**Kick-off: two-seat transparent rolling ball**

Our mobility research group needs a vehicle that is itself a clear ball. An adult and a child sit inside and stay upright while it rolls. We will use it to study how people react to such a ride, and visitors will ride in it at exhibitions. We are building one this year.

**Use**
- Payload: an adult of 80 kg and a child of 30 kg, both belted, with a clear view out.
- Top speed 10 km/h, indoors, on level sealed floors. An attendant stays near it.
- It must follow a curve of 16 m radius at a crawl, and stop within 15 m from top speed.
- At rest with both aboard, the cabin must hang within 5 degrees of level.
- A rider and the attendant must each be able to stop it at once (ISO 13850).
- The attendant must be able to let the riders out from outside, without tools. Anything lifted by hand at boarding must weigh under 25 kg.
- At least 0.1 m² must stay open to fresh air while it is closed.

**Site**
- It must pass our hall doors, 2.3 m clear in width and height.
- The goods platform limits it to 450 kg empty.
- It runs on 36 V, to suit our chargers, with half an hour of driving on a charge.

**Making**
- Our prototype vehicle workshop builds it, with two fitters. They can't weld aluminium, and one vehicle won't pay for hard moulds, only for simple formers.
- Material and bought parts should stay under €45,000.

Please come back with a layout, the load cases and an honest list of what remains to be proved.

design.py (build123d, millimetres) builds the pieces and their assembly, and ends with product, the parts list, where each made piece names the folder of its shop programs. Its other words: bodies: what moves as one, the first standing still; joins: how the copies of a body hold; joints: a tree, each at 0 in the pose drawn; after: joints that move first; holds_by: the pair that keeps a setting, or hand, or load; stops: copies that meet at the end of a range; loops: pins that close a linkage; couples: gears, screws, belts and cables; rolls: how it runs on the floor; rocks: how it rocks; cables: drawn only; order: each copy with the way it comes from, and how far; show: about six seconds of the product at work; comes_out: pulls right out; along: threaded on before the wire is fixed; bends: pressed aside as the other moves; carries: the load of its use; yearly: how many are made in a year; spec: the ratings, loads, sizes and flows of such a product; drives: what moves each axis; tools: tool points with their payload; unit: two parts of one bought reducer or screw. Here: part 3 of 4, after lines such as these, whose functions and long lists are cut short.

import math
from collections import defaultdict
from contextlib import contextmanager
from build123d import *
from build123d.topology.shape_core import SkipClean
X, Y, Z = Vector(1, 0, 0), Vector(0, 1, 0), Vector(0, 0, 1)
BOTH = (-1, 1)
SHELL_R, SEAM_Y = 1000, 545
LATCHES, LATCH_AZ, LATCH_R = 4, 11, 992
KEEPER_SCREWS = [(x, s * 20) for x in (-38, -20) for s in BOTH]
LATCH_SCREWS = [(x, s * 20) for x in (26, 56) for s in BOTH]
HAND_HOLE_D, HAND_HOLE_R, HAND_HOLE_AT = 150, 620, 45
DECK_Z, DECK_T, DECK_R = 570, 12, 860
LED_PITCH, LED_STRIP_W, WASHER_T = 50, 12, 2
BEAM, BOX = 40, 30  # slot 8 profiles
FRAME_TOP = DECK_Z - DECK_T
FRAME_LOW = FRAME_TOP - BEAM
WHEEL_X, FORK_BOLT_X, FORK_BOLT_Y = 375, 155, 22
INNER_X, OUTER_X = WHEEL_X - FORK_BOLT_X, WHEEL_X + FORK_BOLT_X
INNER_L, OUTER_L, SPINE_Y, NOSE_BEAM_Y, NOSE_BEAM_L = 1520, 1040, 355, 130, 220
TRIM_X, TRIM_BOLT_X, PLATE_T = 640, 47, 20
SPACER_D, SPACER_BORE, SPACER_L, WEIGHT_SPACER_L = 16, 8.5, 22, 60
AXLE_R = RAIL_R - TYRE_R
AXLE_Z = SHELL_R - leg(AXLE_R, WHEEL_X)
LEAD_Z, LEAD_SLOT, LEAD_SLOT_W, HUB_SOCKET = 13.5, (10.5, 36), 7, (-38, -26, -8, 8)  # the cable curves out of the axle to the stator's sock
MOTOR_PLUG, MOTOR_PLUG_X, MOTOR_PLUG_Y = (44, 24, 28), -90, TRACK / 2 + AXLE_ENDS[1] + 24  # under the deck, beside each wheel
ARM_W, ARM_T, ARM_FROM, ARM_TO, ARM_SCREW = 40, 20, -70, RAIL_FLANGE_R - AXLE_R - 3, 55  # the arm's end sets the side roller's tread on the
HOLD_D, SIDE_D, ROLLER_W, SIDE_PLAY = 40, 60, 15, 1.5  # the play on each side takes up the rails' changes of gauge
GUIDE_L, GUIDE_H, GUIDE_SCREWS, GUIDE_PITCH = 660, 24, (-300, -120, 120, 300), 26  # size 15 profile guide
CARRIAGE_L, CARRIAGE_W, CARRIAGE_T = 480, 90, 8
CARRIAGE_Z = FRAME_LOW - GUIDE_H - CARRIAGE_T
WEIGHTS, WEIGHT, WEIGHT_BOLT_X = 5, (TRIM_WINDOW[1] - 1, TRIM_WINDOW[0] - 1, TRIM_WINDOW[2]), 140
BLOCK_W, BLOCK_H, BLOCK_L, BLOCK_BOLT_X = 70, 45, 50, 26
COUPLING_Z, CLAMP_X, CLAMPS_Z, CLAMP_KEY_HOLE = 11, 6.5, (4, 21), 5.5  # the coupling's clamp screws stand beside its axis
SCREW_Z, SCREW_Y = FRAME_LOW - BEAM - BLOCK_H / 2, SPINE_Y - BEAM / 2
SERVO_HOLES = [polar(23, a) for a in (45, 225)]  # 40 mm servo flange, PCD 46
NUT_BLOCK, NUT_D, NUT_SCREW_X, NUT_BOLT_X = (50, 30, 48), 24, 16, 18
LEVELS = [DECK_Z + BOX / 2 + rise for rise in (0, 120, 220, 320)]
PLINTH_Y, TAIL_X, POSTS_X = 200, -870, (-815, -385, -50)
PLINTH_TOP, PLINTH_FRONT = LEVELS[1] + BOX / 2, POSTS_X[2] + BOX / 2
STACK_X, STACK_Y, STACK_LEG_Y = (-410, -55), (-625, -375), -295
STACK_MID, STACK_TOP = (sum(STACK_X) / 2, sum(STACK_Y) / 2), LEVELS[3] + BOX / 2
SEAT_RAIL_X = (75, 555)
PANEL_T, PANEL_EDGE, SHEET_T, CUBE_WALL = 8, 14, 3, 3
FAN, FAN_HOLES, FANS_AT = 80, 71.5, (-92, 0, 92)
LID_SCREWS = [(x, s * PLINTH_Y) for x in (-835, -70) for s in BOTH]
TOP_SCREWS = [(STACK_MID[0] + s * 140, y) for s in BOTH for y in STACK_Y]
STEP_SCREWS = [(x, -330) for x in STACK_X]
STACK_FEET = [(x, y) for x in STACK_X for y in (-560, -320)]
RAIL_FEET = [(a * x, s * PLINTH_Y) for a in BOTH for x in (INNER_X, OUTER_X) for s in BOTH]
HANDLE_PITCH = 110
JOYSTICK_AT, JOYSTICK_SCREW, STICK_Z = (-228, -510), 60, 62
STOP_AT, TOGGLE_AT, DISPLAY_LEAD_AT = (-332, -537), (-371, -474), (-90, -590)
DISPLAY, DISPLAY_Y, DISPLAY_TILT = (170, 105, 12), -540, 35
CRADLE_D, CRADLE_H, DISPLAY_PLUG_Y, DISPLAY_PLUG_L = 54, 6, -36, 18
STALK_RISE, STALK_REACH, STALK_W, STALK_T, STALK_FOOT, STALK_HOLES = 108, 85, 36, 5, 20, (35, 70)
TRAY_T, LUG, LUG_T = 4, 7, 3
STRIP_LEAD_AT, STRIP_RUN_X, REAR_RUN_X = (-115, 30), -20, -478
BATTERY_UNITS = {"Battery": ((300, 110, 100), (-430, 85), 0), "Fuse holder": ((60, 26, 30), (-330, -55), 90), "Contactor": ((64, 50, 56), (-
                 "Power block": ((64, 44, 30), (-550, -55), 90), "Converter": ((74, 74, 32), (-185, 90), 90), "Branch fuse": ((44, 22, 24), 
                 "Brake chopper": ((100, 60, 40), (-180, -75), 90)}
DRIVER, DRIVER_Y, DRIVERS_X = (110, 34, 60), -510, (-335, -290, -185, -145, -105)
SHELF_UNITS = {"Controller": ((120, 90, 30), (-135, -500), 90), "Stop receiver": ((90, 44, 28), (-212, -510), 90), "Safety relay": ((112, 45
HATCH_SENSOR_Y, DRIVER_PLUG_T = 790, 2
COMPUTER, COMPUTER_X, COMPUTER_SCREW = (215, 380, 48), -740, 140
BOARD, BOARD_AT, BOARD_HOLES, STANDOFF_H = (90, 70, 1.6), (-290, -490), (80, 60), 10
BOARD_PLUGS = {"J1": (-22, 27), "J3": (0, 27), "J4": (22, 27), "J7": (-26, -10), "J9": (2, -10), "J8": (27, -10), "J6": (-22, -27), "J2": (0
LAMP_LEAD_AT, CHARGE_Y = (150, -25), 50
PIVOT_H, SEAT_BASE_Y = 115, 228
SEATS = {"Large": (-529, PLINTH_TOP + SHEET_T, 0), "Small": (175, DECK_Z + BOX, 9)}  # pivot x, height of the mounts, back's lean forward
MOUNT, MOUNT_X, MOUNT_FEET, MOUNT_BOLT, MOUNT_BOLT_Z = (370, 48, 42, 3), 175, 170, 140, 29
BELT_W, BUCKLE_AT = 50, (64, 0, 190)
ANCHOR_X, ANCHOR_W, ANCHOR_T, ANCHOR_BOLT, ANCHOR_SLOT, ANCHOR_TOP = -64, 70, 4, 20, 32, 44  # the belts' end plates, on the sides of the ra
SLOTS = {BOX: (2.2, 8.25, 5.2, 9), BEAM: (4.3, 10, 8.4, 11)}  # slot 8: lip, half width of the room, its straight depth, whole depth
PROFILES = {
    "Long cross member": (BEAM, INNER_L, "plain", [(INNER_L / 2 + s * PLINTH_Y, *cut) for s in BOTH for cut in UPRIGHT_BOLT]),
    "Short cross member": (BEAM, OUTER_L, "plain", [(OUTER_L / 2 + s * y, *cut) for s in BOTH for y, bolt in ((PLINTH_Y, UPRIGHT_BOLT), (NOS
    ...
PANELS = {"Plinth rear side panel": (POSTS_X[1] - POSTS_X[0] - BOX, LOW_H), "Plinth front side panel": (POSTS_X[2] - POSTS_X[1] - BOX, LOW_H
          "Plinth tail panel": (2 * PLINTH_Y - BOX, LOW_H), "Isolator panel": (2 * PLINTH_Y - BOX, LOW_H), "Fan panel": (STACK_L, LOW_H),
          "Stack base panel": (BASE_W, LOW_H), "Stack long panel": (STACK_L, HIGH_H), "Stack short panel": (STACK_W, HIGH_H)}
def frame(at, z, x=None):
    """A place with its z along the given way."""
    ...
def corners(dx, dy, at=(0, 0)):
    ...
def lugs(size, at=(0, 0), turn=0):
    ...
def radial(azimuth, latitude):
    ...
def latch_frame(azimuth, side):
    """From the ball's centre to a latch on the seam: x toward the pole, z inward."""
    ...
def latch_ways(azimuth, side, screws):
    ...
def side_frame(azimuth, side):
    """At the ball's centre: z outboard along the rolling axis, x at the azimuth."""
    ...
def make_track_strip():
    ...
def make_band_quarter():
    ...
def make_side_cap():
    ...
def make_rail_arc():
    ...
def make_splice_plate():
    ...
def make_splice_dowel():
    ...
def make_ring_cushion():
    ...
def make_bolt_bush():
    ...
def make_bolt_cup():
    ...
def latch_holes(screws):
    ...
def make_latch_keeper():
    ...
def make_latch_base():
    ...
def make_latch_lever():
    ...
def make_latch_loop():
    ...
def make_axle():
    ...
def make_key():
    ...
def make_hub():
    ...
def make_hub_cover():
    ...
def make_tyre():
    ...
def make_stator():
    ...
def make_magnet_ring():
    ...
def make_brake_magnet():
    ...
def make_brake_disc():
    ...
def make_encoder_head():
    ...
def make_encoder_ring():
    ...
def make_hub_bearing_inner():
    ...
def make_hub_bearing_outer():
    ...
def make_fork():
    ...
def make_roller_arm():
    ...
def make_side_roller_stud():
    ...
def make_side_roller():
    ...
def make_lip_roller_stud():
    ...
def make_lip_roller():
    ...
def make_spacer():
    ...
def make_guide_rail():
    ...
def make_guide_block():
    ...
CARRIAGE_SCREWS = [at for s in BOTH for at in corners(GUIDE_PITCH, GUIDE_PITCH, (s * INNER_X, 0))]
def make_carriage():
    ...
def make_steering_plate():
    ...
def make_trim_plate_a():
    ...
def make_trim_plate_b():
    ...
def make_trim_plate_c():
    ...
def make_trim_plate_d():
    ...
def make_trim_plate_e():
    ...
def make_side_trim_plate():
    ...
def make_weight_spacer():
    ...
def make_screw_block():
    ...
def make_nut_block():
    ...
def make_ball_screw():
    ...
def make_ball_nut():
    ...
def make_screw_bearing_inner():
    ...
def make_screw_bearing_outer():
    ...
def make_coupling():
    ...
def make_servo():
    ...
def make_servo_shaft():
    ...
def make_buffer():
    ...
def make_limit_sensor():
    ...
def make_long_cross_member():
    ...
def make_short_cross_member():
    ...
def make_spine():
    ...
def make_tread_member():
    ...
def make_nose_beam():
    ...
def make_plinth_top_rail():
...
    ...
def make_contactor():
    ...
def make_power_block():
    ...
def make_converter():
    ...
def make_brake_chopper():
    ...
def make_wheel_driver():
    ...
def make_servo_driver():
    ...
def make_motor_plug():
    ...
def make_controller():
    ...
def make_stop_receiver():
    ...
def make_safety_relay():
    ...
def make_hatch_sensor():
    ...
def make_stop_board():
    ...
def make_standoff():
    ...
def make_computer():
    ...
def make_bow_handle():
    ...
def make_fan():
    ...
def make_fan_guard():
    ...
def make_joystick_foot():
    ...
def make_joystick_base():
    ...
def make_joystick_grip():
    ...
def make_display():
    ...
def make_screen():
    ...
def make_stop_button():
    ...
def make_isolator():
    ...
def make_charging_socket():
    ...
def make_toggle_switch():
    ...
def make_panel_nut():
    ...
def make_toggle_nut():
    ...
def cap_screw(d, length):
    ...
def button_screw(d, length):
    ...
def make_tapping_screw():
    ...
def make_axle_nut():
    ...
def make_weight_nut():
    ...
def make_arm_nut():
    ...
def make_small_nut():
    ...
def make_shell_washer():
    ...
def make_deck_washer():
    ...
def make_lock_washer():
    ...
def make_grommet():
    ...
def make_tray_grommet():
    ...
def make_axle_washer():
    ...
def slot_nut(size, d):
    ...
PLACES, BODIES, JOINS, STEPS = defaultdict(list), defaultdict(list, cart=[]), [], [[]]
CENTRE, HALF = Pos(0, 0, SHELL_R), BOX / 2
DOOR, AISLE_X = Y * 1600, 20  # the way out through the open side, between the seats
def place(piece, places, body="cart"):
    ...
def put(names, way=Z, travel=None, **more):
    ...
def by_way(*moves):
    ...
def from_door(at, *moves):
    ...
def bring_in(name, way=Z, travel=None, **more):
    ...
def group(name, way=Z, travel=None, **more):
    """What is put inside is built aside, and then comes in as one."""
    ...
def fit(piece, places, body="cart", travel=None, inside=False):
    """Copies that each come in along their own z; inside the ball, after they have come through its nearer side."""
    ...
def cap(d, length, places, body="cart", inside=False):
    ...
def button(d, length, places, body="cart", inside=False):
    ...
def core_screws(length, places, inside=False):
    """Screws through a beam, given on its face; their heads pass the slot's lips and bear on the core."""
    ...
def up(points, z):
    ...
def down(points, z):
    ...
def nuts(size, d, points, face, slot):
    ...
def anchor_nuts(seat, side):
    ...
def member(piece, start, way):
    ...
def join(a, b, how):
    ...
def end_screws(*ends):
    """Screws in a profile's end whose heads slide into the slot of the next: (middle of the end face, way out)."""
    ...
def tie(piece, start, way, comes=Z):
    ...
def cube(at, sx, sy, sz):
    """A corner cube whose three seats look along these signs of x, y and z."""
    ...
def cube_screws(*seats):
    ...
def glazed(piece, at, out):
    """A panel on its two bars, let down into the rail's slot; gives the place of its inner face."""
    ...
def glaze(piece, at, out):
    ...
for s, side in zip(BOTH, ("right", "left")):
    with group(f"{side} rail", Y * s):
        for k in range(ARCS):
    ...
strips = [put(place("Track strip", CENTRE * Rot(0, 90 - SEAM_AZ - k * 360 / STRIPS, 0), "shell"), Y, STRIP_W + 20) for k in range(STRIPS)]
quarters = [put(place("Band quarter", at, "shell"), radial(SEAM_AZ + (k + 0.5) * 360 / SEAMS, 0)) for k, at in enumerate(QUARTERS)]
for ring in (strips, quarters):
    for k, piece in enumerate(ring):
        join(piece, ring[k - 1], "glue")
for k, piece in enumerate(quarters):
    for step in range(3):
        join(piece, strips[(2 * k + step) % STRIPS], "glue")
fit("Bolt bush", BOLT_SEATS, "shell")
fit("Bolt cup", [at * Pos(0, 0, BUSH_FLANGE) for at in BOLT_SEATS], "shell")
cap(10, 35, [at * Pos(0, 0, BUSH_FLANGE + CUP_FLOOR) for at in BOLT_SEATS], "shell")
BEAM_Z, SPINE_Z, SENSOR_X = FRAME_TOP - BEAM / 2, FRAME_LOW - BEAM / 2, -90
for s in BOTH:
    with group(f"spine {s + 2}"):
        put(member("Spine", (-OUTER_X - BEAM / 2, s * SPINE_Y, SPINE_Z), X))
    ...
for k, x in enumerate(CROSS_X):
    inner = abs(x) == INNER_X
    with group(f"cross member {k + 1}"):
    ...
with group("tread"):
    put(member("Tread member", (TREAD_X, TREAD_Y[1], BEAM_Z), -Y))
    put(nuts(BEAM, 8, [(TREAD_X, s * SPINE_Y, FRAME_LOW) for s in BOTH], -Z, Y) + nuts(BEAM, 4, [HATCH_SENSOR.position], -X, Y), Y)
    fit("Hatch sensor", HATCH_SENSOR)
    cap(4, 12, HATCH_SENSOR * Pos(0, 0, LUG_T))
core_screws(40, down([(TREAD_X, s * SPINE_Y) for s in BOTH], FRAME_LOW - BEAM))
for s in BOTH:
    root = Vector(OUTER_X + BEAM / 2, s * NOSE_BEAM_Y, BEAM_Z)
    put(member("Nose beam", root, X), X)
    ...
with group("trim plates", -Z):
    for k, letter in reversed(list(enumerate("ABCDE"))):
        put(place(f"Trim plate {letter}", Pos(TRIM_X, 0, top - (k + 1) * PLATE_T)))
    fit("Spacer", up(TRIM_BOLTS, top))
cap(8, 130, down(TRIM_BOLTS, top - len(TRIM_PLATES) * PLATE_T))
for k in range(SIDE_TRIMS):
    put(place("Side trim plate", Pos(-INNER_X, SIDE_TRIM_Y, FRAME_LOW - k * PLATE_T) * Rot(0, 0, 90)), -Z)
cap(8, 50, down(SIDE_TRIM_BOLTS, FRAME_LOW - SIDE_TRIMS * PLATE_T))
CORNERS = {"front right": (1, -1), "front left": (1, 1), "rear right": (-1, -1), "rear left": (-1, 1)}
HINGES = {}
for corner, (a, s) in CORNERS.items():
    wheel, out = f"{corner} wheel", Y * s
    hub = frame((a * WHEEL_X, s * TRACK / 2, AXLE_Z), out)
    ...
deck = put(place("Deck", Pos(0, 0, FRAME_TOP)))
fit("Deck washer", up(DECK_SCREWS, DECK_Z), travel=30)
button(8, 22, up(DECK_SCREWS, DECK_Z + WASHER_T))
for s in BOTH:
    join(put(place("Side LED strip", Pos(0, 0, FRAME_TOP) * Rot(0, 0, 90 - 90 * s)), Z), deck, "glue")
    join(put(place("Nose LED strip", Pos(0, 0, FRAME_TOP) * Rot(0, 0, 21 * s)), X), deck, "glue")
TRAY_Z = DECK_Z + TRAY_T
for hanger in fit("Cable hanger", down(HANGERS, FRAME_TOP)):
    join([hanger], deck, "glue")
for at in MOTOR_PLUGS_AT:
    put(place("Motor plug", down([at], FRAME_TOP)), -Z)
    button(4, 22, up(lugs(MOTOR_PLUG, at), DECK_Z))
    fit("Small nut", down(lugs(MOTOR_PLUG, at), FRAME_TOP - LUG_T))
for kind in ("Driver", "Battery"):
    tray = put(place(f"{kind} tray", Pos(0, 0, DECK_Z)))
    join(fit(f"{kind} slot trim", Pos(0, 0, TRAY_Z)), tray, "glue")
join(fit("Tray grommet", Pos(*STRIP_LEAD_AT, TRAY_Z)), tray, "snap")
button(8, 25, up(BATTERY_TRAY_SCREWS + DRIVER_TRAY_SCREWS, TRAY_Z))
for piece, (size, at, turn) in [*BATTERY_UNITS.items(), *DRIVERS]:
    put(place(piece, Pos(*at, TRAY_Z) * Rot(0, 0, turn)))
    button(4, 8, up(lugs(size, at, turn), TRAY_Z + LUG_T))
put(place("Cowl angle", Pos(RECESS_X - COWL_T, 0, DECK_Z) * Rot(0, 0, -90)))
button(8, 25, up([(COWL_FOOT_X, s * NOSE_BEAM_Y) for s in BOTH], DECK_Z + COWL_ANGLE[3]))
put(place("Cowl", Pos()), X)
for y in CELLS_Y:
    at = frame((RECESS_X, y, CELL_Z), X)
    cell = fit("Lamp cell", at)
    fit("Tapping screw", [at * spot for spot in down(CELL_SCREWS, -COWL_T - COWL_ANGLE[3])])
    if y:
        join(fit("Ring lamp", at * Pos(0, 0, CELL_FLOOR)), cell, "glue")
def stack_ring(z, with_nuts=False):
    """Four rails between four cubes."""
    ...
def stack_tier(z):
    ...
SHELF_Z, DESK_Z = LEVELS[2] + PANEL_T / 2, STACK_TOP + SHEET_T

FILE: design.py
with group("stack"):
    outer, inner_y = STACK_Y
    put(member("Stack long rail", (STACK_X[0] + HALF, outer, LEVELS[0]), X))
    for x, a in zip(STACK_X, BOTH):
        at = (x, outer, LEVELS[0])
        put(cube(at, -a, 1, 1), X * a)
        cube_screws((at, -X * a))
        put(member("Stack post", (x, outer, LEVELS[0] + HALF), Z))
        cube_screws((at, Z))
        put(member("Stack base rail", (x, outer + HALF, LEVELS[0]), Y), Y)
        cube_screws((at, Y))
        put(nuts(BOX, 8, [(*foot, DECK_Z) for foot in STACK_FEET if foot[0] == x], -Z, Y), Y)
        glaze("Stack base panel", (x, (outer + STACK_LEG_Y) / 2, sum(LEVELS[:2]) / 2), X * a)
    with glazed("Fan panel", (STACK_MID[0], outer, sum(LEVELS[:2]) / 2), -Y) as (sheet, inner):
        put(place("Fan", [inner * Pos(x, 0) for x in FANS_AT]), Y)
        fit("Fan guard", [inner * Pos(x, 0, PANEL_T) for x in FANS_AT])
        bolts = [at for x in FANS_AT for at in corners(FAN_HOLES, FAN_HOLES, (x, 0))]
        button(4, 40, [inner * at for at in up(bolts, PANEL_T + 1.6)])
        fit("Small nut", [inner * at for at in down(bolts, -25)])
    with group("stack waist rail"):
        tie("Stack long rail", (STACK_X[0] + HALF, outer, LEVELS[1]), X)
    with group("stack waist"):
        tie("Stack long rail", (STACK_X[0] + HALF, inner_y, LEVELS[1]), X)
        for x, y in STEP_SCREWS:
            tie("Stack base rail", (x, outer + HALF, LEVELS[1]), Y, comes=-Y)
            put(nuts(BOX, 8, [(x, inner_y, PLINTH_TOP)], Z, Y) + nuts(BOX, 6, [(x, y, PLINTH_TOP)], Z, Y), Y)
    end_screws(*[((x, STACK_LEG_Y - HALF, LEVELS[0]), Y) for x in STACK_X])
    fit("Stack leg", up([(x, STACK_LEG_Y) for x in STACK_X], DECK_Z))
    fit("Stack short post", up([(x, inner_y) for x in STACK_X], LEVELS[1] + HALF))
    stack_tier(sum(LEVELS[1:3]) / 2)
    with group("stack shelf"):
        put(place("Shelf", Pos(0, 0, SHELF_Z - PANEL_T)))
        posts = corners(*BOARD_HOLES, BOARD_AT)
        fit("Standoff", up(posts, SHELF_Z))
        button(3, 12, down(posts, SHELF_Z - PANEL_T))
        fit("Stop board", Pos(*BOARD_AT, SHELF_Z + STANDOFF_H))
        button(3, 6, up(posts, SHELF_Z + STANDOFF_H + BOARD[2]))
        for piece, (size, at, turn) in SHELF_UNITS.items():
            fit(piece, Pos(*at, SHELF_Z) * Rot(0, 0, turn))
            button(4, 16, up(lugs(size, at, turn), SHELF_Z + LUG_T))
            fit("Small nut", down(lugs(size, at, turn), SHELF_Z - PANEL_T))
        stack_ring(LEVELS[2])
    fit("Stack short post", up([(x, y) for x in STACK_X for y in STACK_Y], LEVELS[2] + HALF))
    stack_tier(sum(LEVELS[2:]) / 2)
    with group("stack crown"):
        stack_ring(LEVELS[3], with_nuts=True)
    for y, length in zip(STACK_Y, (120, 180)):
        cap(8, length, up([(x, y) for x in STACK_X], LEVELS[3] - HALF + CUBE_WALL))
    put(place("Step cover", Pos(0, 0, PLINTH_TOP)))
    button(6, 10, up(STEP_SCREWS, PLINTH_TOP + SHEET_T))
fit("Deck washer", down(STACK_FEET, FRAME_TOP), travel=30)
button(8, 22, down(STACK_FEET, FRAME_TOP - WASHER_T))
with group("controls"):
    desk = put(place("Stack top", Pos(0, 0, STACK_TOP)))
    join(fit("Grommet", Pos(*DISPLAY_LEAD_AT, DESK_Z)), desk, "snap")
    at = Pos(*JOYSTICK_AT, DESK_Z)
    put(place("Joystick foot", at) + place("Joystick base", at) + place("Joystick grip", at * Pos(0, 0, STICK_Z), "joystick"))
    button(4, 10, down([(JOYSTICK_AT[0], JOYSTICK_AT[1] + s * JOYSTICK_SCREW) for s in BOTH], STACK_TOP))
    for piece, nut, at in (("Stop button", "Panel nut", STOP_AT), ("Toggle switch", "Toggle nut", TOGGLE_AT)):
        fit(piece, Pos(*at, DESK_Z))
        fit(nut, down([at], STACK_TOP))
button(6, 10, up(TOP_SCREWS, DESK_Z))
STALK = Pos(STACK_X[1] + HALF, DISPLAY_Y, LEVELS[3])
SCREEN = STALK * STALK_BEND * frame((-CRADLE_H, 0, sum(STALK_HOLES) / 2), -X, -Y)
with group("display", X):
    put(place("Display stalk", STALK))
    put(place("Display", SCREEN) + place("Screen", SCREEN), SCREEN.z_axis.direction)
    button(4, 12, [STALK * STALK_BEND * frame((STALK_T, 0, z), X) for z in STALK_HOLES])
button(6, 12, [STALK * frame((STALK_T, s * STALK_FOOT, 0), X) for s in BOTH])

# ---------------------------------------------------------------- the cart goes into the ball
bring_in("rolling chassis", **by_way(Z * 300, X * -120, DOOR))
for corner, (a, s) in CORNERS.items():
    body = f"{corner} lip roller"
    at, downhill = HINGES[body], Vector(a * (AXLE_Z - SHELL_R), 0, -WHEEL_X) / AXLE_R
    put(place("Lip roller stud", at) + place("Lip roller", at, body), **from_door(at, downhill * 60, Y * s * -100))
    put(place("Spacer", at * Pos(0, 0, -SPACER_L)), **from_door(at, downhill * 60, Y * s * -100))
    cap(8, 55, at * frame((0, 0, -SPACER_L - ARM_T), -Z), inside=True)

# ---------------------------------------------------------------- plinth
with group("plinth", **by_way(Z * 200, X * 400, DOOR)):
    low, high = LEVELS[:2]
    rear, middle, front = POSTS_X
    put(member("Plinth cross rail", (rear, PLINTH_Y - HALF, low), -Y))
    for s in BOTH:
        y = s * PLINTH_Y
        with group(f"plinth side {s + 2}", Y * s):
            put(member("Plinth bottom rail", (rear + HALF, y, low), X))
            put(nuts(BOX, 8, [(-x, y, DECK_Z) for x in (INNER_X, OUTER_X)], -Z, X), X)
            put(cube((rear, y, low), 1, -s, 1), -X)
            cube_screws(((rear, y, low), X))
            put(member("Plinth post", (rear, y, low + HALF), Z))
            cube_screws(((rear, y, low), Z))
            end_screws(((rear, y, high - HALF), Z))
            for x in (middle, front):
                with group(f"plinth post {len(PLACES['Plinth post']) + 1}", X):
                    tie("Plinth post", (x, y, low + HALF), Z)
        cube_screws(((rear, y, low), -Y * s))
    with group("plinth sill", X):
        tie("Plinth cross rail", (front, PLINTH_Y - HALF, low), -Y)
    for s in BOTH:
        glaze("Plinth rear side panel", ((rear + middle) / 2, s * PLINTH_Y, (low + high) / 2), Y * s)
        glaze("Plinth front side panel", ((middle + front) / 2, s * PLINTH_Y, (low + high) / 2), Y * s)
    with glazed("Plinth tail panel", (rear, 0, (low + high) / 2), -X) as (sheet, inner):
        join(fit("Name plate", inner * Pos(0, 0, PANEL_T)), sheet, "glue")
    with glazed("Isolator panel", (front, 0, (low + high) / 2), X) as (sheet, inner):
        fit("Isolator", inner * Pos(0, 0, PANEL_T))
        fit("Charging socket", inner * Pos(CHARGE_Y, 0, PANEL_T))
        fit("Panel nut", [inner * Pos(y, 0) * Rot(180, 0, 0) for y in (0, CHARGE_Y)])
    for x in (rear, front):
        with group(f"plinth lintel {len(PLACES['Plinth cross rail'])}"):
            tie("Plinth cross rail", (x, PLINTH_Y - HALF, high), -Y)
    for s in BOTH:
        y = s * PLINTH_Y
        put(member("Plinth top rail", (TAIL_X + HALF, y, high), X), X)
        put(nuts(BOX, 6, [(*at, PLINTH_TOP) for at in LID_SCREWS if at[1] == y], Z, X) + nuts(BOX, 8, [(*at, PLINTH_TOP) for at in seat_feet("Large") if at[1] == y], Z, X)
            + anchor_nuts("Large", s), X)
        put(cube((TAIL_X, y, high), 1, -s, 1), -X)
        cube_screws(((TAIL_X, y, high), X))
    put(member("Plinth cross rail", (TAIL_X, PLINTH_Y - HALF, high), -Y), -X)
    cube_screws(*[((TAIL_X, s * PLINTH_Y, high), -Y * s) for s in BOTH])
for s in BOTH:
    y = s * PLINTH_Y
    with group(f"seat rail {s + 2}", **by_way(Z * 60, DOOR)):
        rail = put(member("Seat rail", (SEAT_RAIL_X[0], y, LEVELS[0]), X))
        put(nuts(BOX, 8, [(x, y, DECK_Z) for x in (INNER_X, OUTER_X)], -Z, X) + nuts(BOX, 8, [(*at, DECK_Z + BOX) for at in seat_feet("Small") if at[1] == y], Z, X)
            + anchor_nuts("Small", s), X)
        for x, way in zip(SEAT_RAIL_X, BOTH):
            join(fit("End cap", frame((x, y, LEVELS[0]), X * way)), rail, "press")
core_screws(50, down(RAIL_FEET, FRAME_LOW), inside=True)
with group("lid", **by_way(Z * 60, X * 400, DOOR)):
    put(place("Plinth lid", Pos(0, 0, PLINTH_TOP)))
    for piece, x, y in (("Bow handle", TAIL_X, HANDLE_PITCH / 2), ("Computer", COMPUTER_X, COMPUTER_SCREW)):
        fit(piece, Pos(x, 0, PLINTH_TOP + SHEET_T))
        button(4, 10, down([(x, s * y) for s in BOTH], PLINTH_TOP))
button(6, 10, up(LID_SCREWS, PLINTH_TOP + SHEET_T), inside=True)

# ---------------------------------------------------------------- steering weight
with group("weight slide", **by_way(Z * -70, DOOR)):
    middle = frame((0, 0, SCREW_Z), Y)
    screw = put(place("Ball screw", middle, "ball screw") + place("Ball nut", middle, "weight"))
    put(place("Nut block", Pos(0, 0, CARRIAGE_Z), "weight"), -Y)
    cap(4, 16, [middle * Pos(s * NUT_SCREW_X, 0, 23) for s in BOTH], "weight")
    for s in BOTH:
        end = frame((0, s * SCREW_Y, SCREW_Z), Y * s, -X * s)
        rings = put(place("Screw bearing inner", end, "ball screw") + place("Screw bearing outer", end), Y * s)
        join(rings, screw, "press")
        join(rings[1:], fit("Screw block", end), "press")
    coupling = fit("Coupling", end * Pos(0, 0, COUPLING_Z), "ball screw")
    shaft = put(place("Servo shaft", end * Pos(0, 0, BLOCK_L), "ball screw") + place("Servo", end * Pos(0, 0, BLOCK_L)), Y)
    join(coupling, screw, "clamp")
    join(coupling, shaft, "clamp")
    cap(4, 12, [end * Pos(x, y, BLOCK_L + 5) for x, y in SERVO_HOLES])
    put(place("Carriage", Pos(0, 0, CARRIAGE_Z), "weight"))
    cap(6, 20, up([(s * NUT_BOLT_X, 0) for s in BOTH], CARRIAGE_Z + CARRIAGE_T), "weight")
    guides = down([(s * INNER_X, 0) for s in BOTH], FRAME_LOW)
    for at in guides:
        put(place("Guide rail", at) + place("Guide block", at, "weight"))
    cap(4, 12, down(CARRIAGE_SCREWS, CARRIAGE_Z), "weight")
    bolts, top = [(s * WEIGHT_BOLT_X, 0) for s in BOTH], CARRIAGE_Z - WEIGHT_SPACER_L
    cap(8, 180, up(bolts, CARRIAGE_Z + CARRIAGE_T), "weight")
    fit("Weight spacer", down(bolts, CARRIAGE_Z), "weight")
    for k in range(WEIGHTS):
        put(place("Steering plate", Pos(0, 0, top - (k + 1) * PLATE_T), "weight"), -Z)
    fit("Weight nut", down(bolts, top - WEIGHTS * PLATE_T), "weight")
cap(4, 16, [at * Pos(0, y, 7.2) for at in guides for y in GUIDE_SCREWS], inside=True)
cap(8, 55, down(corners(2 * BLOCK_BOLT_X, 2 * SPINE_Y), SCREW_Z - BLOCK_H / 2), inside=True)

# ---------------------------------------------------------------- seats
for (seat, (x, z, lean)), belts, way in zip(SEATS.items(), ("Harness", "Small harness"), ([Vector(18, 0, 35), Vector(545, 0, 20)], [Z * 80])):
    for s in BOTH:
        put(place("Seat mount", Pos(x + MOUNT_X, s * MOUNT_HEEL, z) * Rot(0, 0, 90 - 90 * s)), **by_way(Z * 60, DOOR))
    button(8, 14 if seat == "Large" else 10, up(seat_feet(seat), z + MOUNT[3]), inside=True)
    pivot = Pos(x, 0, z + PIVOT_H)
    back, anchors = pivot * Rot(0, lean, 0), [pivot * anchor_frame(seat, s) for s in BOTH]
    put(place("Seat pan", pivot) + place("Seat cushion", pivot) + place(f"{seat} seat shell", back) + place(f"{seat} seat pad", back)
        + place(belts, pivot) + place("Buckle", back * frame(BUCKLE_AT, X)) + place("Belt anchor", anchors), **by_way(*way, DOOR))
    button(8, 16, [pivot * at * Pos(0, 0, MOUNT[3]) for at in PAN_BOLTS], inside=True)
    button(8, 12, [at * Pos(a * ANCHOR_BOLT, 0, ANCHOR_T) for at in anchors for a in BOTH], inside=True)


# ---------------------------------------------------------------- caps
def latch_screws(length, ways, body):
    seats = [CENTRE * Location(Plane(way * SHELL_R, z_dir=way)) for way in ways]
    fit("Shell washer", seats, body)
    button(5, length, [at * Pos(0, 0, 1) for at in seats], body)


CAPS, LATCH_FRAMES = {"right cap": -1, "hatch": 1}, []
for body, s in CAPS.items():
    azimuths = [LATCH_AZ + k * 360 / LATCHES for k in range(LATCHES)]
    for azimuth in azimuths:
        at = CENTRE * latch_frame(azimuth, s)
        put(place("Latch keeper", at, "shell"), **by_way(radial(azimuth, 0) * -35, Y * s * 600))
        latch_screws(16, latch_ways(azimuth, s, KEEPER_SCREWS), "shell")
    with group(body, Y * s):  # it goes on with its latches open
        put(place("Side cap", CENTRE * side_frame(LATCH_AZ + HAND_HOLE_AT + 90 + 90 * s, s), body))
        for azimuth in azimuths:
            at, k = CENTRE * latch_frame(azimuth, s), len(LATCH_FRAMES) + 1
            put(place("Latch lever", at, f"latch {k}") + place("Latch loop", at, f"loop {k}") + place("Latch base", at, body), at.z_axis.direction, 60)
            latch_screws(12, latch_ways(azimuth, s, LATCH_SCREWS), body)
            LATCH_FRAMES.append((k, body, at))


def copies(piece, shape):
    return [at * shape for at in PLACES[piece]]


if __name__ == "__main__":
    assembly = Compound(children=[
        *copies("Spine", make_spine()),  # Spine
        *copies("Slot nut 40 M8", slot_nut(BEAM, 8)),  # Slot nut 40 M8
        *copies("Slot nut 40 M4", slot_nut(BEAM, 4)),  # Slot nut 40 M4
        *copies("Buffer", make_buffer()),  # Buffer
        *copies("Limit sensor", make_limit_sensor()),  # Limit sensor
        *copies("Cap screw M4x12", cap_screw(4, 12)),  # Cap screw M4x12
        *copies("Short cross member", make_short_cross_member()),  # Short cross member
        *copies("Cap screw M8x50", cap_screw(8, 50)),  # Cap screw M8x50
        *copies("Long cross member", make_long_cross_member()),  # Long cross member

        *copies("Tread member", make_tread_member()),  # Tread member
        *copies("Cap screw M8x40", cap_screw(8, 40)),  # Cap screw M8x40
        *copies("Nose beam", make_nose_beam()),  # Nose beam
        *copies("Lock washer", make_lock_washer()),  # Lock washer
        *copies("Angle bracket", make_angle_bracket()),  # Angle bracket
        *copies("Hatch sensor", make_hatch_sensor()),  # Hatch sensor
        *copies("Cap screw M8x55", cap_screw(8, 55)),  # Cap screw M8x55
        *copies("Trim plate E", make_trim_plate_e()),  # Trim plate E
        *copies("Trim plate D", make_trim_plate_d()),  # Trim plate D
        *copies("Trim plate C", make_trim_plate_c()),  # Trim plate C
        *copies("Trim plate B", make_trim_plate_b()),  # Trim plate B
        *copies("Trim plate A", make_trim_plate_a()),  # Trim plate A
        *copies("Spacer", make_spacer()),  # Spacer
        *copies("Cap screw M8x130", cap_screw(8, 130)),  # Cap screw M8x130
        *copies("Side trim plate", make_side_trim_plate()),  # Side trim plate
        *copies("Fork", make_fork()),  # Fork
        *copies("Axle", make_axle()),  # Axle
        *copies("Key", make_key()),  # Key
        *copies("Stator", make_stator()),  # Stator
        *copies("Encoder head", make_encoder_head()),  # Encoder head
        *copies("Brake magnet", make_brake_magnet()),  # Brake magnet
        *copies("Hub bearing inner", make_hub_bearing_inner()),  # Hub bearing inner
        *copies("Hub bearing outer", make_hub_bearing_outer()),  # Hub bearing outer
        *copies("Hub", make_hub()),  # Hub
        *copies("Brake disc", make_brake_disc()),  # Brake disc
        *copies("Magnet ring", make_magnet_ring()),  # Magnet ring
        *copies("Tyre", make_tyre()),  # Tyre
        *copies("Hub cover", make_hub_cover()),  # Hub cover
        *copies("Encoder ring", make_encoder_ring()),  # Encoder ring
        *copies("Button screw M4x12", button_screw(4, 12)),  # Button screw M4x12
        *copies("Axle washer", make_axle_washer()),  # Axle washer
        *copies("Axle nut", make_axle_nut()),  # Axle nut
        *copies("Roller arm", make_roller_arm()),  # Roller arm
        *copies("Lip roller stud", make_lip_roller_stud()),  # Lip roller stud
        *copies("Lip roller", make_lip_roller()),  # Lip roller
        *copies("Side roller stud", make_side_roller_stud()),  # Side roller stud
        *copies("Side roller", make_side_roller()),  # Side roller
        *copies("Arm nut", make_arm_nut()),  # Arm nut
        *copies("Cap screw M6x35", cap_screw(6, 35)),  # Cap screw M6x35
        *copies("Button screw M8x14", button_screw(8, 14)),  # Button screw M8x14
        *copies("Deck", make_deck()),  # Deck
        *copies("Deck washer", make_deck_washer()),  # Deck washer
        *copies("Button screw M8x22", button_screw(8, 22)),  # Button screw M8x22
        *copies("Button screw M8x25", button_screw(8, 25)),  # Button screw M8x25
        *copies("Button screw M8x20", button_screw(8, 20)),  # Button screw M8x20
        *copies("Side LED strip", make_side_led_strip()),  # Side LED strip
        *copies("Nose LED strip", make_nose_led_strip()),  # Nose LED strip
        *copies("Cable hanger", make_cable_hanger()),  # Cable hanger
        *copies("Motor plug", make_motor_plug()),  # Motor plug
        *copies("Button screw M4x22", button_screw(4, 22)),  # Button screw M4x22
        *copies("Driver tray", make_driver_tray()),  # Driver tray
        *copies("Driver slot trim", make_driver_slot_trim()),  # Driver slot trim
        *copies("Battery tray", make_battery_tray()),  # Battery tray
        *copies("Battery slot trim", make_battery_slot_trim()),  # Battery slot trim
        *copies("Tray grommet", make_tray_grommet()),  # Tray grommet
        *copies("Battery", make_battery()),  # Battery
        *copies("Button screw M4x8", button_screw(4, 8)),  # Button screw M4x8
        *copies("Fuse holder", make_fuse_holder()),  # Fuse holder
        *copies("Contactor", make_contactor()),  # Contactor
        *copies("Power block", make_power_block()),  # Power block
        *copies("Converter", make_converter()),  # Converter
        *copies("Branch fuse", make_branch_fuse()),  # Branch fuse
        *copies("Brake chopper", make_brake_chopper()),  # Brake chopper
        *copies("Wheel driver", make_wheel_driver()),  # Wheel driver
        *copies("Servo driver", make_servo_driver()),  # Servo driver
        *copies("Plinth cross rail", make_plinth_cross_rail()),  # Plinth cross rail
        *copies("Plinth bottom rail", make_plinth_bottom_rail()),  # Plinth bottom rail
        *copies("Slot nut 30 M8", slot_nut(BOX, 8)),  # Slot nut 30 M8
        *copies("Corner cube", make_corner_cube()),  # Corner cube
        *copies("Plinth post", make_plinth_post()),  # Plinth post
        *copies("Plinth rear side panel", make_plinth_rear_side_panel()),  # Plinth rear side panel
        *copies("Long panel bar", make_long_panel_bar()),  # Long panel bar
        *copies("Button screw M4x16", button_screw(4, 16)),  # Button screw M4x16
        *copies("Plinth front side panel", make_plinth_front_side_panel()),  # Plinth front side panel
        *copies("Plinth tail panel", make_plinth_tail_panel()),  # Plinth tail panel
        *copies("Name plate", make_name_plate()),  # Name plate
        *copies("Isolator panel", make_isolator_panel()),  # Isolator panel
        *copies("Isolator", make_isolator()),  # Isolator
        *copies("Charging socket", make_charging_socket()),  # Charging socket
        *copies("Panel nut", make_panel_nut()),  # Panel nut
        *copies("Plinth top rail", make_plinth_top_rail()),  # Plinth top rail
        *copies("Slot nut 30 M6", slot_nut(BOX, 6)),  # Slot nut 30 M6
        *copies("Seat rail", make_seat_rail()),  # Seat rail
        *copies("End cap", make_end_cap()),  # End cap
        *copies("Cap screw M8x45", cap_screw(8, 45)),  # Cap screw M8x45
        *copies("Plinth lid", make_plinth_lid()),  # Plinth lid
        *copies("Bow handle", make_bow_handle()),  # Bow handle
        *copies("Button screw M4x10", button_screw(4, 10)),  # Button screw M4x10
        *copies("Computer", make_computer()),  # Computer
        *copies("Button screw M6x10", button_screw(6, 10)),  # Button screw M6x10
        *copies("Ball screw", make_ball_screw()),  # Ball screw
        *copies("Ball nut", make_ball_nut()),  # Ball nut
        *copies("Nut block", make_nut_block()),  # Nut block
        *copies("Cap screw M4x16", cap_screw(4, 16)),  # Cap screw M4x16
        *copies("Screw bearing inner", make_screw_bearing_inner()),  # Screw bearing inner
        *copies("Screw bearing outer", make_screw_bearing_outer()),  # Screw bearing outer
        *copies("Screw block", make_screw_block()),  # Screw block
        *copies("Coupling", make_coupling()),  # Coupling
        *copies("Servo shaft", make_servo_shaft()),  # Servo shaft
        *copies("Servo", make_servo()),  # Servo
        *copies("Carriage", make_carriage()),  # Carriage
        *copies("Cap screw M6x20", cap_screw(6, 20)),  # Cap screw M6x20
        *copies("Guide rail", make_guide_rail()),  # Guide rail
        *copies("Guide block", make_guide_block()),  # Guide block
        *copies("Weight spacer", make_weight_spacer()),  # Weight spacer
        *copies("Steering plate", make_steering_plate()),  # Steering plate
        *copies("Weight nut", make_weight_nut()),  # Weight nut
        *copies("Cowl angle", make_cowl_angle()),  # Cowl angle
        *copies("Cowl", make_cowl()),  # Cowl
        *copies("Lamp cell", make_lamp_cell()),  # Lamp cell
        *copies("Tapping screw", make_tapping_screw()),  # Tapping screw
        *copies("Ring lamp", make_ring_lamp()),  # Ring lamp
        *copies("Seat mount", make_seat_mount()),  # Seat mount
        *copies("Seat pan", make_seat_pan()),  # Seat pan
        *copies("Seat cushion", make_seat_cushion()),  # Seat cushion
        *copies("Large seat shell", make_large_seat_shell()),  # Large seat shell
        *copies("Large seat pad", make_large_seat_pad()),  # Large seat pad
        *copies("Harness", make_harness()),  # Harness
        *copies("Small harness", make_small_harness()),  # Small harness
        *copies("Belt anchor", make_belt_anchor()),  # Belt anchor
        *copies("Buckle", make_buckle()),  # Buckle
        *copies("Button screw M8x12", button_screw(8, 12)),  # Button screw M8x12
        *copies("Button screw M8x16", button_screw(8, 16)),  # Button screw M8x16
        *copies("Button screw M8x10", button_screw(8, 10)),  # Button screw M8x10
        *copies("Small seat shell", make_small_seat_shell()),  # Small seat shell
        *copies("Small seat pad", make_small_seat_pad()),  # Small seat pad
        *copies("Stack long rail", make_stack_long_rail()),  # Stack long rail
        *copies("Stack post", make_stack_post()),  # Stack post
        *copies("Stack base rail", make_stack_base_rail()),  # Stack base rail
        *copies("Stack base panel", make_stack_base_panel()),  # Stack base panel
        *copies("Fan panel", make_fan_panel()),  # Fan panel
        *copies("Fan", make_fan()),  # Fan
        *copies("Fan guard", make_fan_guard()),  # Fan guard
        *copies("Button screw M4x40", button_screw(4, 40)),  # Button screw M4x40
        *copies("Small nut", make_small_nut()),  # Small nut
        *copies("Stack leg", make_stack_leg()),  # Stack leg
        *copies("Stack short post", make_stack_short_post()),  # Stack short post
        *copies("Stack long panel", make_stack_long_panel()),  # Stack long panel
        *copies("Short panel bar", make_short_panel_bar()),  # Short panel bar
        *copies("Stack short panel", make_stack_short_panel()),  # Stack short panel
        *copies("Shelf", make_shelf()),  # Shelf
        *copies("Standoff", make_standoff()),  # Standoff
        *copies("Button screw M3x12", button_screw(3, 12)),  # Button screw M3x12
        *copies("Stop board", make_stop_board()),  # Stop board
        *copies("Button screw M3x6", button_screw(3, 6)),  # Button screw M3x6
        *copies("Controller", make_controller()),  # Controller
        *copies("Stop receiver", make_stop_receiver()),  # Stop receiver
        *copies("Safety relay", make_safety_relay()),  # Safety relay
        *copies("Stack short rail", make_stack_short_rail()),  # Stack short rail
        *copies("Cap screw M8x120", cap_screw(8, 120)),  # Cap screw M8x120
        *copies("Cap screw M8x180", cap_screw(8, 180)),  # Cap screw M8x180
        *copies("Step cover", make_step_cover()),  # Step cover
        *copies("Stack top", make_stack_top()),  # Stack top
        *copies("Grommet", make_grommet()),  # Grommet
        *copies("Joystick foot", make_joystick_foot()),  # Joystick foot
        *copies("Joystick base", make_joystick_base()),  # Joystick base
        *copies("Joystick grip", make_joystick_grip()),  # Joystick grip
        *copies("Stop button", make_stop_button()),  # Stop button
        *copies("Toggle switch", make_toggle_switch()),  # Toggle switch
        *copies("Toggle nut", make_toggle_nut()),  # Toggle nut
        *copies("Display stalk", make_display_stalk()),  # Display stalk
        *copies("Display", make_display()),  # Display
        *copies("Screen", make_screen()),  # Screen
        *copies("Button screw M6x12", button_screw(6, 12)),  # Button screw M6x12
        *copies("Rail arc", make_rail_arc()),  # Rail arc
        *copies("Splice plate", make_splice_plate()),  # Splice plate
        *copies("Splice dowel", make_splice_dowel()),  # Splice dowel
        *copies("Button screw M6x14", button_screw(6, 14)),  # Button screw M6x14
        *copies("Ring cushion", make_ring_cushion()),  # Ring cushion
        *copies("Track strip", make_track_strip()),  # Track strip
        *copies("Band quarter", make_band_quarter()),  # Band quarter
        *copies("Bolt bush", make_bolt_bush()),  # Bolt bush
        *copies("Bolt cup", make_bolt_cup()),  # Bolt cup
        *copies("Cap screw M10x35", cap_screw(10, 35)),  # Cap screw M10x35
        *copies("Side cap", make_side_cap()),  # Side cap
        *copies("Latch lever", make_latch_lever()),  # Latch lever
        *copies("Latch loop", make_latch_loop()),  # Latch loop
        *copies("Latch base", make_latch_base()),  # Latch base
        *copies("Shell washer", make_shell_washer()),  # Shell washer
        *copies("Button screw M5x16", button_screw(5, 16)),  # Button screw M5x16
        *copies("Latch keeper", make_latch_keeper()),  # Latch keeper
        *copies("Button screw M5x12", button_screw(5, 12)),  # Button screw M5x12
    ])


# ================================================================ product
def thread(d, at, z0, z1, male=False, pitch=None):
    at = at if isinstance(at, Location) else Pos(*at)
    return {"male": male, "d": d, "pitch": pitch or {3: 0.5, 4: 0.7, 5: 0.8, 6: 1, 8: 1.25}[d], "from": list((at * Pos(0, 0, z0)).position), "to": list((at * Pos(0, 0, z1)).position)}


def bought(name, finish, material, grams, *threads):
    return {"bought": name, "finish": finish, "material": material, "grams": grams, **({"threads": list(threads)} if threads else {})}


def fastener(piece):
    words = piece.split()
    if words[0] == "Slot":
        size, d = int(words[2]), int(words[3][1:])
        return bought(f"slot 8 T-nut M{d} for {size} profile", "zinc steel", STEEL, size // 3, thread(d, (0, 0), -0.4, -SLOTS[size][0] - 0.15 * size))
    return {"bought": f"{'ISO4762' if words[0] == 'Cap' else 'ISO7380'} {words[2]}", "finish": "stainless steel"}


STEEL, STAINLESS, ALUMINIUM, SHEET_ALUMINIUM = "mild steel S235", "stainless steel 304", "aluminium 6061-T6", "aluminium 5052-H32"
MADE = [
    ("acrylic", "clear", ["Band quarter", "Track strip", "Side cap"]),
    ("plywood", "#3a3835 paint", ["Deck"]),
    ("ABS", "#3a3835 plastic", ["Shelf"]),
    ("acrylic", "white plastic", ["Name plate"]),
    ("aluminium 6063-T6", "aluminium", [*PROFILES, "Rail arc", "Long panel bar", "Short panel bar"]),
    (ALUMINIUM, "aluminium", ["Splice plate", "Hub", "Hub cover", "Roller arm", "Screw block", "Nut block", "Battery tray", "Driver tray"]),
    (SHEET_ALUMINIUM, "black paint", ["Plinth lid", "Stack top", "Step cover", "Cowl angle"]),
    (STAINLESS, "stainless steel", ["Bolt cup", "Spacer", "Weight spacer"]),
    ("acetal (POM)", "black plastic", ["Bolt bush"]),
    ("alloy steel 42CrMo4", "blackened steel", ["Axle"]),
    (STEEL, "zinc steel", ["Carriage", "Steering plate", "Side trim plate", *[f"Trim plate {letter}" for letter in "ABCDE"]]),
    (STEEL, "black paint", ["Seat mount"]),
    ("structural steel S355", "zinc steel", ["Fork"]),
    ("structural steel S355", "black paint", ["Display stalk"]),
    ("ABS", "black plastic", [*PANELS]),
    ("ABS", "#45454a plastic", ["Cowl"]),
    ("PA12", "light grey plastic", ["Lamp cell"]),
    ("FR4", "green plastic", ["Stop board"]),
]
MOTOR = "frameless outrunner motor 160 x 24, 36 V 350 W, 12 N m rated, 20 N m peak, with Hall sensors"
BRAKE = "spring-applied holding brake 36 V 10 W, 8 N m"
ENCODER = "magnetic ring encoder 56 mm, 5 V, 4096 counts"
GUIDE = "linear guide EGH15CA on a 660 rail"
BALL_SCREW = "ball screw 12 x 10 with flanged nut, ends machined to 8"
SERVO = "servo motor 40 mm flange, 36 V 100 W, 0.32 N m, with encoder and brake"
LATCH = "stainless over-centre toggle latch with guided spring loop"
SEAT = "reclining sports seat with four-point harness"
JOYSTICK = "two-axis Hall joystick 5 V, spring centred"
MONITOR = "7 inch touch display 5 V 3 W in its cradle"
PIECES = {
    **{piece: {"folder": piece.lower().replace(" ", "_"), "material": material, "finish": finish} for material, finish, pieces in MADE for piece in pieces},
    **{piece: fastener(piece) for piece in PLACES if piece.startswith(("Cap screw", "Button screw", "Slot nut"))},
    "Tapping screw": {"bought": "TAPPING 4.2x16"},
    "Axle nut": {"bought": "ISO7040 M12"},
    "Weight nut": {"bought": "ISO7040 M8"},
    "Arm nut": {"bought": "ISO7040 M6"},
    "Small nut": {"bought": "ISO10511 M4"},
    "Shell washer": {"bought": "NYLON M5"},
    "Axle washer": {"bought": "ISO7089 M12"},
    "Deck washer": bought("wide washer ISO 7093 M8", "stainless steel", STAINLESS, 6),
    "Lock washer": bought("ribbed lock washer M8, 13 x 0.8", "blackened steel", "spring steel", 0.5),
    "Angle bracket": bought("gusseted angle bracket for 40 profile", "aluminium", "aluminium A380", 55),
    "Grommet": bought("rubber grommet for a 12 mm hole", "black rubber", "rubber EPDM", 1),
    "Tray grommet": bought("rubber grommet for a 20 mm hole", "black rubber", "rubber EPDM", 2),
    "Battery slot trim": bought("self-adhesive rubber edge trim, 0.46 m", "black rubber", "rubber EPDM", 8),
    "Driver slot trim": bought("self-adhesive rubber edge trim, 0.61 m", "black rubber", "rubber EPDM", 10),
    "Cable hanger": bought("self-adhesive cable mount with its tie", "black plastic", "PA6", 2),
    "Hub bearing inner": {"bought": "BEARING 6003"},
    "Hub bearing outer": {"bought": "BEARING 6003"},
    "Screw bearing inner": {"bought": "BEARING 608"},
    "Screw bearing outer": {"bought": "BEARING 608"},
    "Ring cushion": bought("self-adhesive cellular EPDM tape 50 x 4, squeezed to 3", "black rubber", "foam", 250),
    "Splice dowel": bought("spring pin ISO 8752 5 x 12", "stainless steel", "stainless spring steel 301", 1),
    "Latch keeper": bought("stainless hook keeper", "stainless steel", STAINLESS, 170, *[thread(5, at, -1, 7) for at in latch_holes(KEEPER_SCREWS)]),
    "Latch base": bought(LATCH, "stainless steel", STAINLESS, 150, *[thread(5, at, -1.2, 6) for at in latch_holes(LATCH_SCREWS)]),
    "Latch lever": bought(LATCH, "stainless steel", STAINLESS, 130),
    "Latch loop": {**bought(LATCH, "stainless steel", "stainless spring steel 301", 8), "flexible": True},
    "Key": bought("parallel key DIN 6885 A 6 x 6 x 14", "steel", "steel C45", 4),
    "Stator": bought(MOTOR, "copper", "electrical steel M270-35A", 1900),
    "Magnet ring": bought(MOTOR, "steel", STEEL, 580),
    "Brake magnet": bought(BRAKE, "blackened steel", STEEL, 450),
    "Brake disc": bought(BRAKE, "steel", STEEL, 80),
    "Encoder head": bought(ENCODER, "green plastic", "PA6-GF30", 20),
    "Encoder ring": bought(ENCODER, "blackened steel", STEEL, 15),
    "Tyre": bought("solid rubber tyre 240 x 50, stretch fit on a 180 rim", "black rubber", "rubber NR", 900),
    "Side roller stud": bought("polyurethane stud roller 60 x 15, M8, ball bearing", "steel", STEEL, 30, thread(8, (0, 0), 0, -12, True)),
    "Side roller": bought("polyurethane stud roller 60 x 15, M8, ball bearing", "black plastic", "TPU", 70),
    "Lip roller stud": bought("polyurethane roller 40 x 15 on a stud tapped M8, ball bearing", "steel", STEEL, 14, thread(8, (0, 0), 0, 2 + ROLLER_W)),
    "Lip roller": bought("polyurethane roller 40 x 15 on a stud tapped M8, ball bearing", "black plastic", "TPU", 40),
    "Guide rail": bought(GUIDE, "steel", "bearing steel 100Cr6", 820),
    "Guide block": bought(GUIDE, "steel", "bearing steel 100Cr6", 150, *[thread(4, at, GUIDE_H, GUIDE_H - 6) for at in corners(GUIDE_PITCH, GUIDE_PITCH)]),
    "Ball screw": bought(BALL_SCREW, "steel", "hardened shaft steel", 560),
    "Ball nut": bought(BALL_SCREW, "steel", "bearing steel 100Cr6", 130),
    "Coupling": bought("flexible clamp coupling 19 x 25, bores 8 and 8", "aluminium", ALUMINIUM, 15),
    "Servo": bought(SERVO, "black paint", ALUMINIUM, 650),
    "Servo shaft": bought(SERVO, "steel", "steel C45", 33),
    "Buffer": bought("rubber buffer 30 x 40 with M8 stud", "black rubber", "rubber NR", 45, thread(8, (0, 0), 0, -10, True)),
    "Limit sensor": bought("inductive limit sensor 10 to 48 V, range 8 mm", "#d8a010 plastic", "PBT-GF30", 30),
    "Corner cube": bought("three-way corner cube for 30 profile", "dark grey paint", "aluminium A380", 35),
    "End cap": bought("end cap for 30 profile", "black plastic", "PA6", 3),
    "Bow handle": bought("stainless bow handle 110, M4", "stainless steel", STAINLESS, 68, *[thread(4, (0, s * HANDLE_PITCH / 2), 0, 10) for s in BOTH]),
    "Seat pan": bought(SEAT, "black plastic", "PP-GF30", 4000, *[thread(8, at, 0, -16) for at in PAN_BOLTS]),
    "Seat cushion": bought(SEAT, "#ece4d4 plastic", "leather", 1000),
    "Large seat shell": bought(SEAT, "black plastic", "PP-GF30", 3200),
    "Large seat pad": bought(SEAT, "#ece4d4 plastic", "leather", 1500),
    "Small seat shell": bought(SEAT, "black plastic", "PP-GF30", 2800),
    "Small seat pad": bought(SEAT, "#ece4d4 plastic", "leather", 1300),
    "Harness": bought(SEAT, "black fabric", "fabric", 600),
    "Small harness": bought(SEAT, "black fabric", "fabric", 600),
    "Belt anchor": bought(SEAT, "zinc steel", STEEL, 110),
    "Buckle": bought(SEAT, "aluminium", ALUMINIUM, 200),
    "Battery": bought("lithium-ion battery pack 36 V 14 Ah, 50 A, with BMS protection, thermistor and fused charging lead", "#23324a plastic", "ABS", 3600),
    "Fuse holder": bought("MIDI fuse 58 V 40 A in its holder", "black plastic", "PA6", 60),
    "Branch fuse": bought("blade fuse 58 V 7.5 A in its holder", "black plastic", "PA6", 25),
    "Contactor": bought("contactor 48 V 100 A with precharge and mirror contact, coil 12 V 4 W", "dark grey plastic", "PBT-GF30", 350),
    "Power block": bought("two-pole terminal block 100 A", "black plastic", "PA6", 120),
    "Converter": bought("DC-DC converter 36 V to 12 V 10 A with fused outputs", "aluminium", ALUMINIUM, 300),
    "Wheel driver": bought("brushless motor driver 36 V 20 A, CAN, with encoder input, safe torque off and a separately fed brake output", "aluminium", ALUMINIUM, 280),
    "Servo driver": bought("servo driver 36 V 10 A, CAN, with limit inputs, safe torque off and a separately fed brake output", "black paint", ALUMINIUM, 250),
    "Brake chopper": bought("brake chopper 44 V with its 3.3 ohm resistor, 3 kJ a stop", "aluminium", ALUMINIUM, 320),
    "Motor plug": bought("keyed 13-pole flange socket with its plug, 60 V 25 A", "black plastic", "PA6", 70),
    "Controller": bought("vehicle controller 12 V 5 W with inertial sensor and CAN", "#2a4a7a paint", ALUMINIUM, 300),
    "Safety relay": bought("two-channel safety relay 12 V 2 W with monitored reset, three force-guided contacts 48 V 6 A", "yellow plastic", "PA6", 200),
    "Stop receiver": bought("fail-safe radio stop receiver 12 V 1 W with two relay contacts", "dark grey plastic", "ABS", 110),
    "Hatch sensor": bought("ultrasonic window sensor 12 V, 20 to 150 mm, with relay contact", "#d8a010 plastic", "PBT-GF30", 25),
    "Computer": bought("rugged computer 12 V 30 W", "black plastic", "PC-ABS", 2800, *[thread(4, (0, s * COMPUTER_SCREW), 0, 9) for s in BOTH]),
    "Standoff": bought("hexagon spacer M3 x 10", "brass", "brass C360", 2, thread(3, (0, 0), 0, STANDOFF_H)),
    "Fan": bought("fan 80 x 25, 12 V 1.5 W", "black plastic", "PBT-GF30", 85),
    "Fan guard": bought("wire finger guard 80", "chrome", STEEL, 14),
    "Joystick foot": bought(JOYSTICK, "aluminium", ALUMINIUM, 450, *[thread(4, (0, s * JOYSTICK_SCREW), 0, 9) for s in BOTH]),
    "Joystick base": bought(JOYSTICK, "#8a1c18 plastic", "ABS", 350),
    "Joystick grip": bought(JOYSTICK, "black plastic", "ABS", 200),
    "Display": bought(MONITOR, "black plastic", "ABS", 250, *[thread(4, (0, s * (STALK_HOLES[1] - STALK_HOLES[0]) / 2), -CRADLE_H, 2) for s in BOTH]),
    "Screen": bought(MONITOR, "#7fd4c8 plastic", "glass", 30),
    "Stop button": bought("emergency stop button 22 mm, latching, two normally closed contacts, 24 V 3 A", "red plastic", "PA6", 45, thread(22, (0, 0), 0, -16, True, 1)),
    "Isolator": bought("battery isolator switch 48 V 100 A, 22 mm", "red plastic", "PA6", 110, thread(22, (0, 0), 0, -18, True, 1)),
    "Charging socket": bought("keyed panel socket 42 V 5 A, 22 mm", "black plastic", "PA6", 20, thread(22, (0, 0), 0, -18, True, 1)),
    "Panel nut": bought("panel nut M22 x 1", "black plastic", "PA6", 3, thread(22, (0, 0), 0, 6, pitch=1)),
    "Toggle switch": bought("toggle switch off-on-(start) 12 V 15 A, M12", "chrome", "brass C360", 25, thread(12, (0, 0), 0, -10, True, 0.75)),
    "Toggle nut": bought("panel nut M12 x 0.75", "chrome", "brass C360", 2, thread(12, (0, 0), 0, 3, pitch=0.75)),
    "Side LED strip": bought("self-adhesive LED strip 12 V 5 W, 1.8 m", "#cfe0ff plastic", "silicone", 55),
    "Nose LED strip": bought("self-adhesive LED strip 12 V 0.5 W, 0.2 m", "#cfe0ff plastic", "silicone", 6),
    "Ring lamp": bought("LED ring lamp 12 V 4 W", "#9cc4ff plastic", "PC", 120),
}


def cable(d, finish, *points):
    """A cable on the cart through these corners, each rounded to 3.3 diameters."""
    points = [Vector(p) for p in points]
    ways = [(b - a).normalized() for a, b in zip(points, points[1:])]
    through = [(points[0], ways[0])]
    for p, a, b in zip(points[1:], ways, ways[1:]):
        back = 3.3 * d * math.tan(math.radians(a.get_angle(b)) / 2)
        through += [(p - a * back, a), (p + b * back, b)]
    return {"d": d, "finish": finish + " rubber", "through": [["cart", [round(v, 1) for v in p], [round(v, 3) for v in way]] for p, way in [*through, (points[-1], ways[-1])]]}


def arch(d, finish, a, b, z):
    """A cable between two sockets that look up."""
    return cable(d, finish, a, (*a[:2], z), (*b[:2], z), b)


def socket(unit, dx=0, dy=0):
    size, (x, y), turn = BATTERY_UNITS[unit]
    return x + dx, y + dy, TRAY_Z + size[2]


def plug(name):
    return BOARD_AT[0] + BOARD_PLUGS[name][0], BOARD_AT[1] + BOARD_PLUGS[name][1], SHELF_Z + STANDOFF_H + BOARD[2]


def port(dx, dy, unit="Controller"):
    size, (x, y), turn = SHELF_UNITS[unit]
    return x + dx, y + dy, SHELF_Z + size[2]


def driver_top(k, dy):
    return DRIVERS_X[k], DRIVER_Y + dy, TRAY_Z + DRIVER[2]


TUCKED, UNDER, BELOW = FRAME_TOP - 11, FRAME_TOP - BEAM / 2, FRAME_LOW - 17  # cables run close to the deck, between the cross members, or under them


def to_driver(k, z=610, y=-378):
    return [(DRIVERS_X[k], y, UNDER), (DRIVERS_X[k], y, z), (DRIVERS_X[k], DRIVER_Y + DRIVER[0] / 2 + DRIVER_PLUG_T, z)]


def wheel_cables(corner):
    """From the stator's socket: to brake and encoder, and through the hollow axle in a hanging loop to the plug under the deck."""
    hub, (a, s) = HINGES[f"{corner} wheel"], CORNERS[corner]
    x, y = a * WHEEL_X, s * MOTOR_PLUG_Y

    def inside(*points):
        return [(hub * Pos(point)).position for point in points]

    return [cable(2, "black", *inside((-30, HUB_SOCKET[2], 11), (-24, -18, 11), (-24, -18, 20))),
            cable(2, "grey", *inside((-30, HUB_SOCKET[3], 12), (-22, 15, 12), (-22, 15, -12))),
            cable(6, MOTOR_CABLE, *inside((HUB_SOCKET[1], 0, LEAD_Z), (0, 0, LEAD_Z)), (x, y, AXLE_Z), (x - 85, y, AXLE_Z - 4), (x - 118, y, AXLE_Z + 32),
                  (x + MOTOR_PLUG_X + 12, y, AXLE_Z + 65), (x + MOTOR_PLUG_X + 12, y, FRAME_TOP - MOTOR_PLUG[2]))]


def from_plug(a, s):
    x, y = a * WHEEL_X + MOTOR_PLUG_X - 12, s * MOTOR_PLUG_Y
    return [(x, y, FRAME_TOP - MOTOR_PLUG[2]), (x, y, BELOW), (150, y, BELOW)] if a > 0 else [(REAR_RUN_X, y - s * MOTOR_PLUG[1] / 2, UNDER)]


def to_stack(x, y, x1, y1):
    """Down the battery tray's slot, under the deck, and up the driver tray's."""
    return [(x, y, 695), (x, y, UNDER), (x1, y1, UNDER)]


# 36 V, in pairs of 6 mm2: battery (14 Ah, 50 A), 40 A fuse, isolator, contactor, power block, then in a chain to the four wheel drivers (10 A rated,
#   17 A peak each; the controller holds their sum under 40 A) and the servo driver (4 A). The socket beside the isolator charges through the pack's
#   own fuse and protection. The chopper on the power block burns the motors' braking power (550 W) whenever the pack doesn't take it.
#   Each motor's cable has PTFE cores: 3 x 1 mm2 for the phases, 10 x 0.14 for Hall sensors, encoder and brake. Its crimped contacts pass the axle
#   before they are pushed into the stator's plug; a wheel comes off with its cable, which is unplugged under the deck.
# 12 V, 10 A: converter, fed behind the isolator through a 7.5 A fuse; it feeds the computer (2.5 A), lamps (0.7 A), LED strips (0.9 A) and the stop board's J1 (1.6 A).
# Stop board: J6 toggle switch, J2 stop button, J8 radio stop receiver, J9 hatch sensor, J7 safety relay, J3 contactor, J4 controller, J5 fans.
# Stop: button and receiver lie in both of the safety relay's channels, the hatch sensor in one. Its three contacts open at once: the contactor's coil,
#   the drivers' safe torque off, and the 36 V feed of all five spring brakes (1.3 A, from the 7.5 A fuse). The motors then give no current
#   (22 V at top speed). It closes again only when the toggle is pushed to start, through the contactor's mirror contact.
# 5 V: from the controller to joystick and display, and from each driver to its encoder. CAN: controller to the drivers. Limit sensors: servo driver.
POLES, MOTOR_CABLE = ("red", "black"), "#c8a078"
CABLES = [
    *[lead for corner in CORNERS for lead in wheel_cables(corner)],
    cable(6, MOTOR_CABLE, *from_plug(-1, -1), (REAR_RUN_X, -378, UNDER), *to_driver(0)),
    cable(6, MOTOR_CABLE, *from_plug(-1, 1), (REAR_RUN_X, -180, UNDER), *to_driver(1)),
    cable(6, MOTOR_CABLE, *from_plug(1, -1), (-10, -520, BELOW), (-90, -490, UNDER), (-185, -470, UNDER), *to_driver(2)),
    cable(6, MOTOR_CABLE, *from_plug(1, 1), (-10, 530, BELOW), (-90, 480, UNDER), (-145, 420, UNDER), *to_driver(3)),
    cable(6, "orange", (0, 490, SCREW_Z + 30), (0, 490, UNDER), (-105, 400, UNDER), *to_driver(4)),
    *[cable(3, "grey", (SENSOR_X + 17 * s, s * 320, SPINE_Z + 9), (SENSOR_X + 17 * s, s * 320, UNDER), (SENSOR_X + 17 * s, -350, UNDER),
            *to_driver(4, 592 - 4 * s, -398 - 4 * s)) for s in BOTH],
    cable(6, "red", (-330, 30, 650), (-330, -35, 650), socket("Fuse holder", 0, 20)),
    cable(6, "red", socket("Fuse holder", 0, -20), (-330, -75, 645), (-180, -75, 645), (-130, -5, 645), (-88, -5, 645)),
    cable(6, "red", (-88, 5, 645), (-150, 5, 645), (-220, 0, 690), (-430, -37, 690), socket("Contactor", 0, 18)),
    cable(6, "black", (-560, 30, 650), (-560, -35, 650), socket("Power block", -10, 20)),
    arch(6, "red", socket("Contactor", 0, -18), socket("Power block", 10, 0), 670),
    *[cable(6, colour, socket("Power block", 6 - 12 * j, -20), (-544 - 12 * j, -75, 695), *to_stack(-456 - 14 * j, -129, -306 - 14 * j, -390), (-306 - 14 * j, -390, 675),
            (*driver_top(0, 15 + 9 * j)[:2], 675), driver_top(0, 15 + 9 * j)) for j, colour in enumerate(POLES)],
    *[arch(6, colour, *[driver_top(k + step, 35 + 9 * j - 20 * (k % 2)) for step in (0, 1)], 665) for k in range(4) for j, colour in enumerate(POLES)],
    cable(5, "black", (-74, CHARGE_Y, 645), (-280, CHARGE_Y, 645)),
    *[arch(3, "violet", driver_top(k, -25 - 10 * (k % 2)), driver_top(k + 1, -25 - 10 * (k % 2)), 655) for k in range(4)],
    arch(6, "red", socket("Contactor", 12, 18), socket("Branch fuse", 0, -8), 672),
    arch(3, "red", socket("Branch fuse", 0, 12), socket("Converter", -20, -25), 700),
    arch(3, "black", socket("Power block", 5, 22), socket("Converter", -20, -12), 706),

    cable(4, "black", socket("Converter", 0, -25), (-185, 65, 695), *to_stack(-300, -129, -272, -408), (-272, -408, 865), (*plug("J1")[:2], 865), plug("J1")),
    cable(3, "grey", socket("Contactor", 16, -20), (-414, -75, 695), *to_stack(-400, -129, -264, -408), (-264, -408, 857), (*plug("J3")[:2], 857), plug("J3")),
    cable(4, "black", socket("Converter", -20, 10), (-205, 100, 695), (COMPUTER_X, 6, 695), (COMPUTER_X, 6, PLINTH_TOP + SHEET_T)),
    cable(4, "blue", (COMPUTER_X, -6, PLINTH_TOP + SHEET_T), (COMPUTER_X, -6, 695), (-600, -150, 695), *to_stack(-350, -129, -256, -408), (-256, -408, 872), (-165, -455, 872), port(-30, 45)),
    cable(3, "violet", port(-15, 45), (-150, -455, 865), (-248, -408, 865), (-248, -408, 680), (-290, -555, 680), driver_top(1, -45)),
    arch(4, "grey", plug("J4"), port(-30, 25), 862),
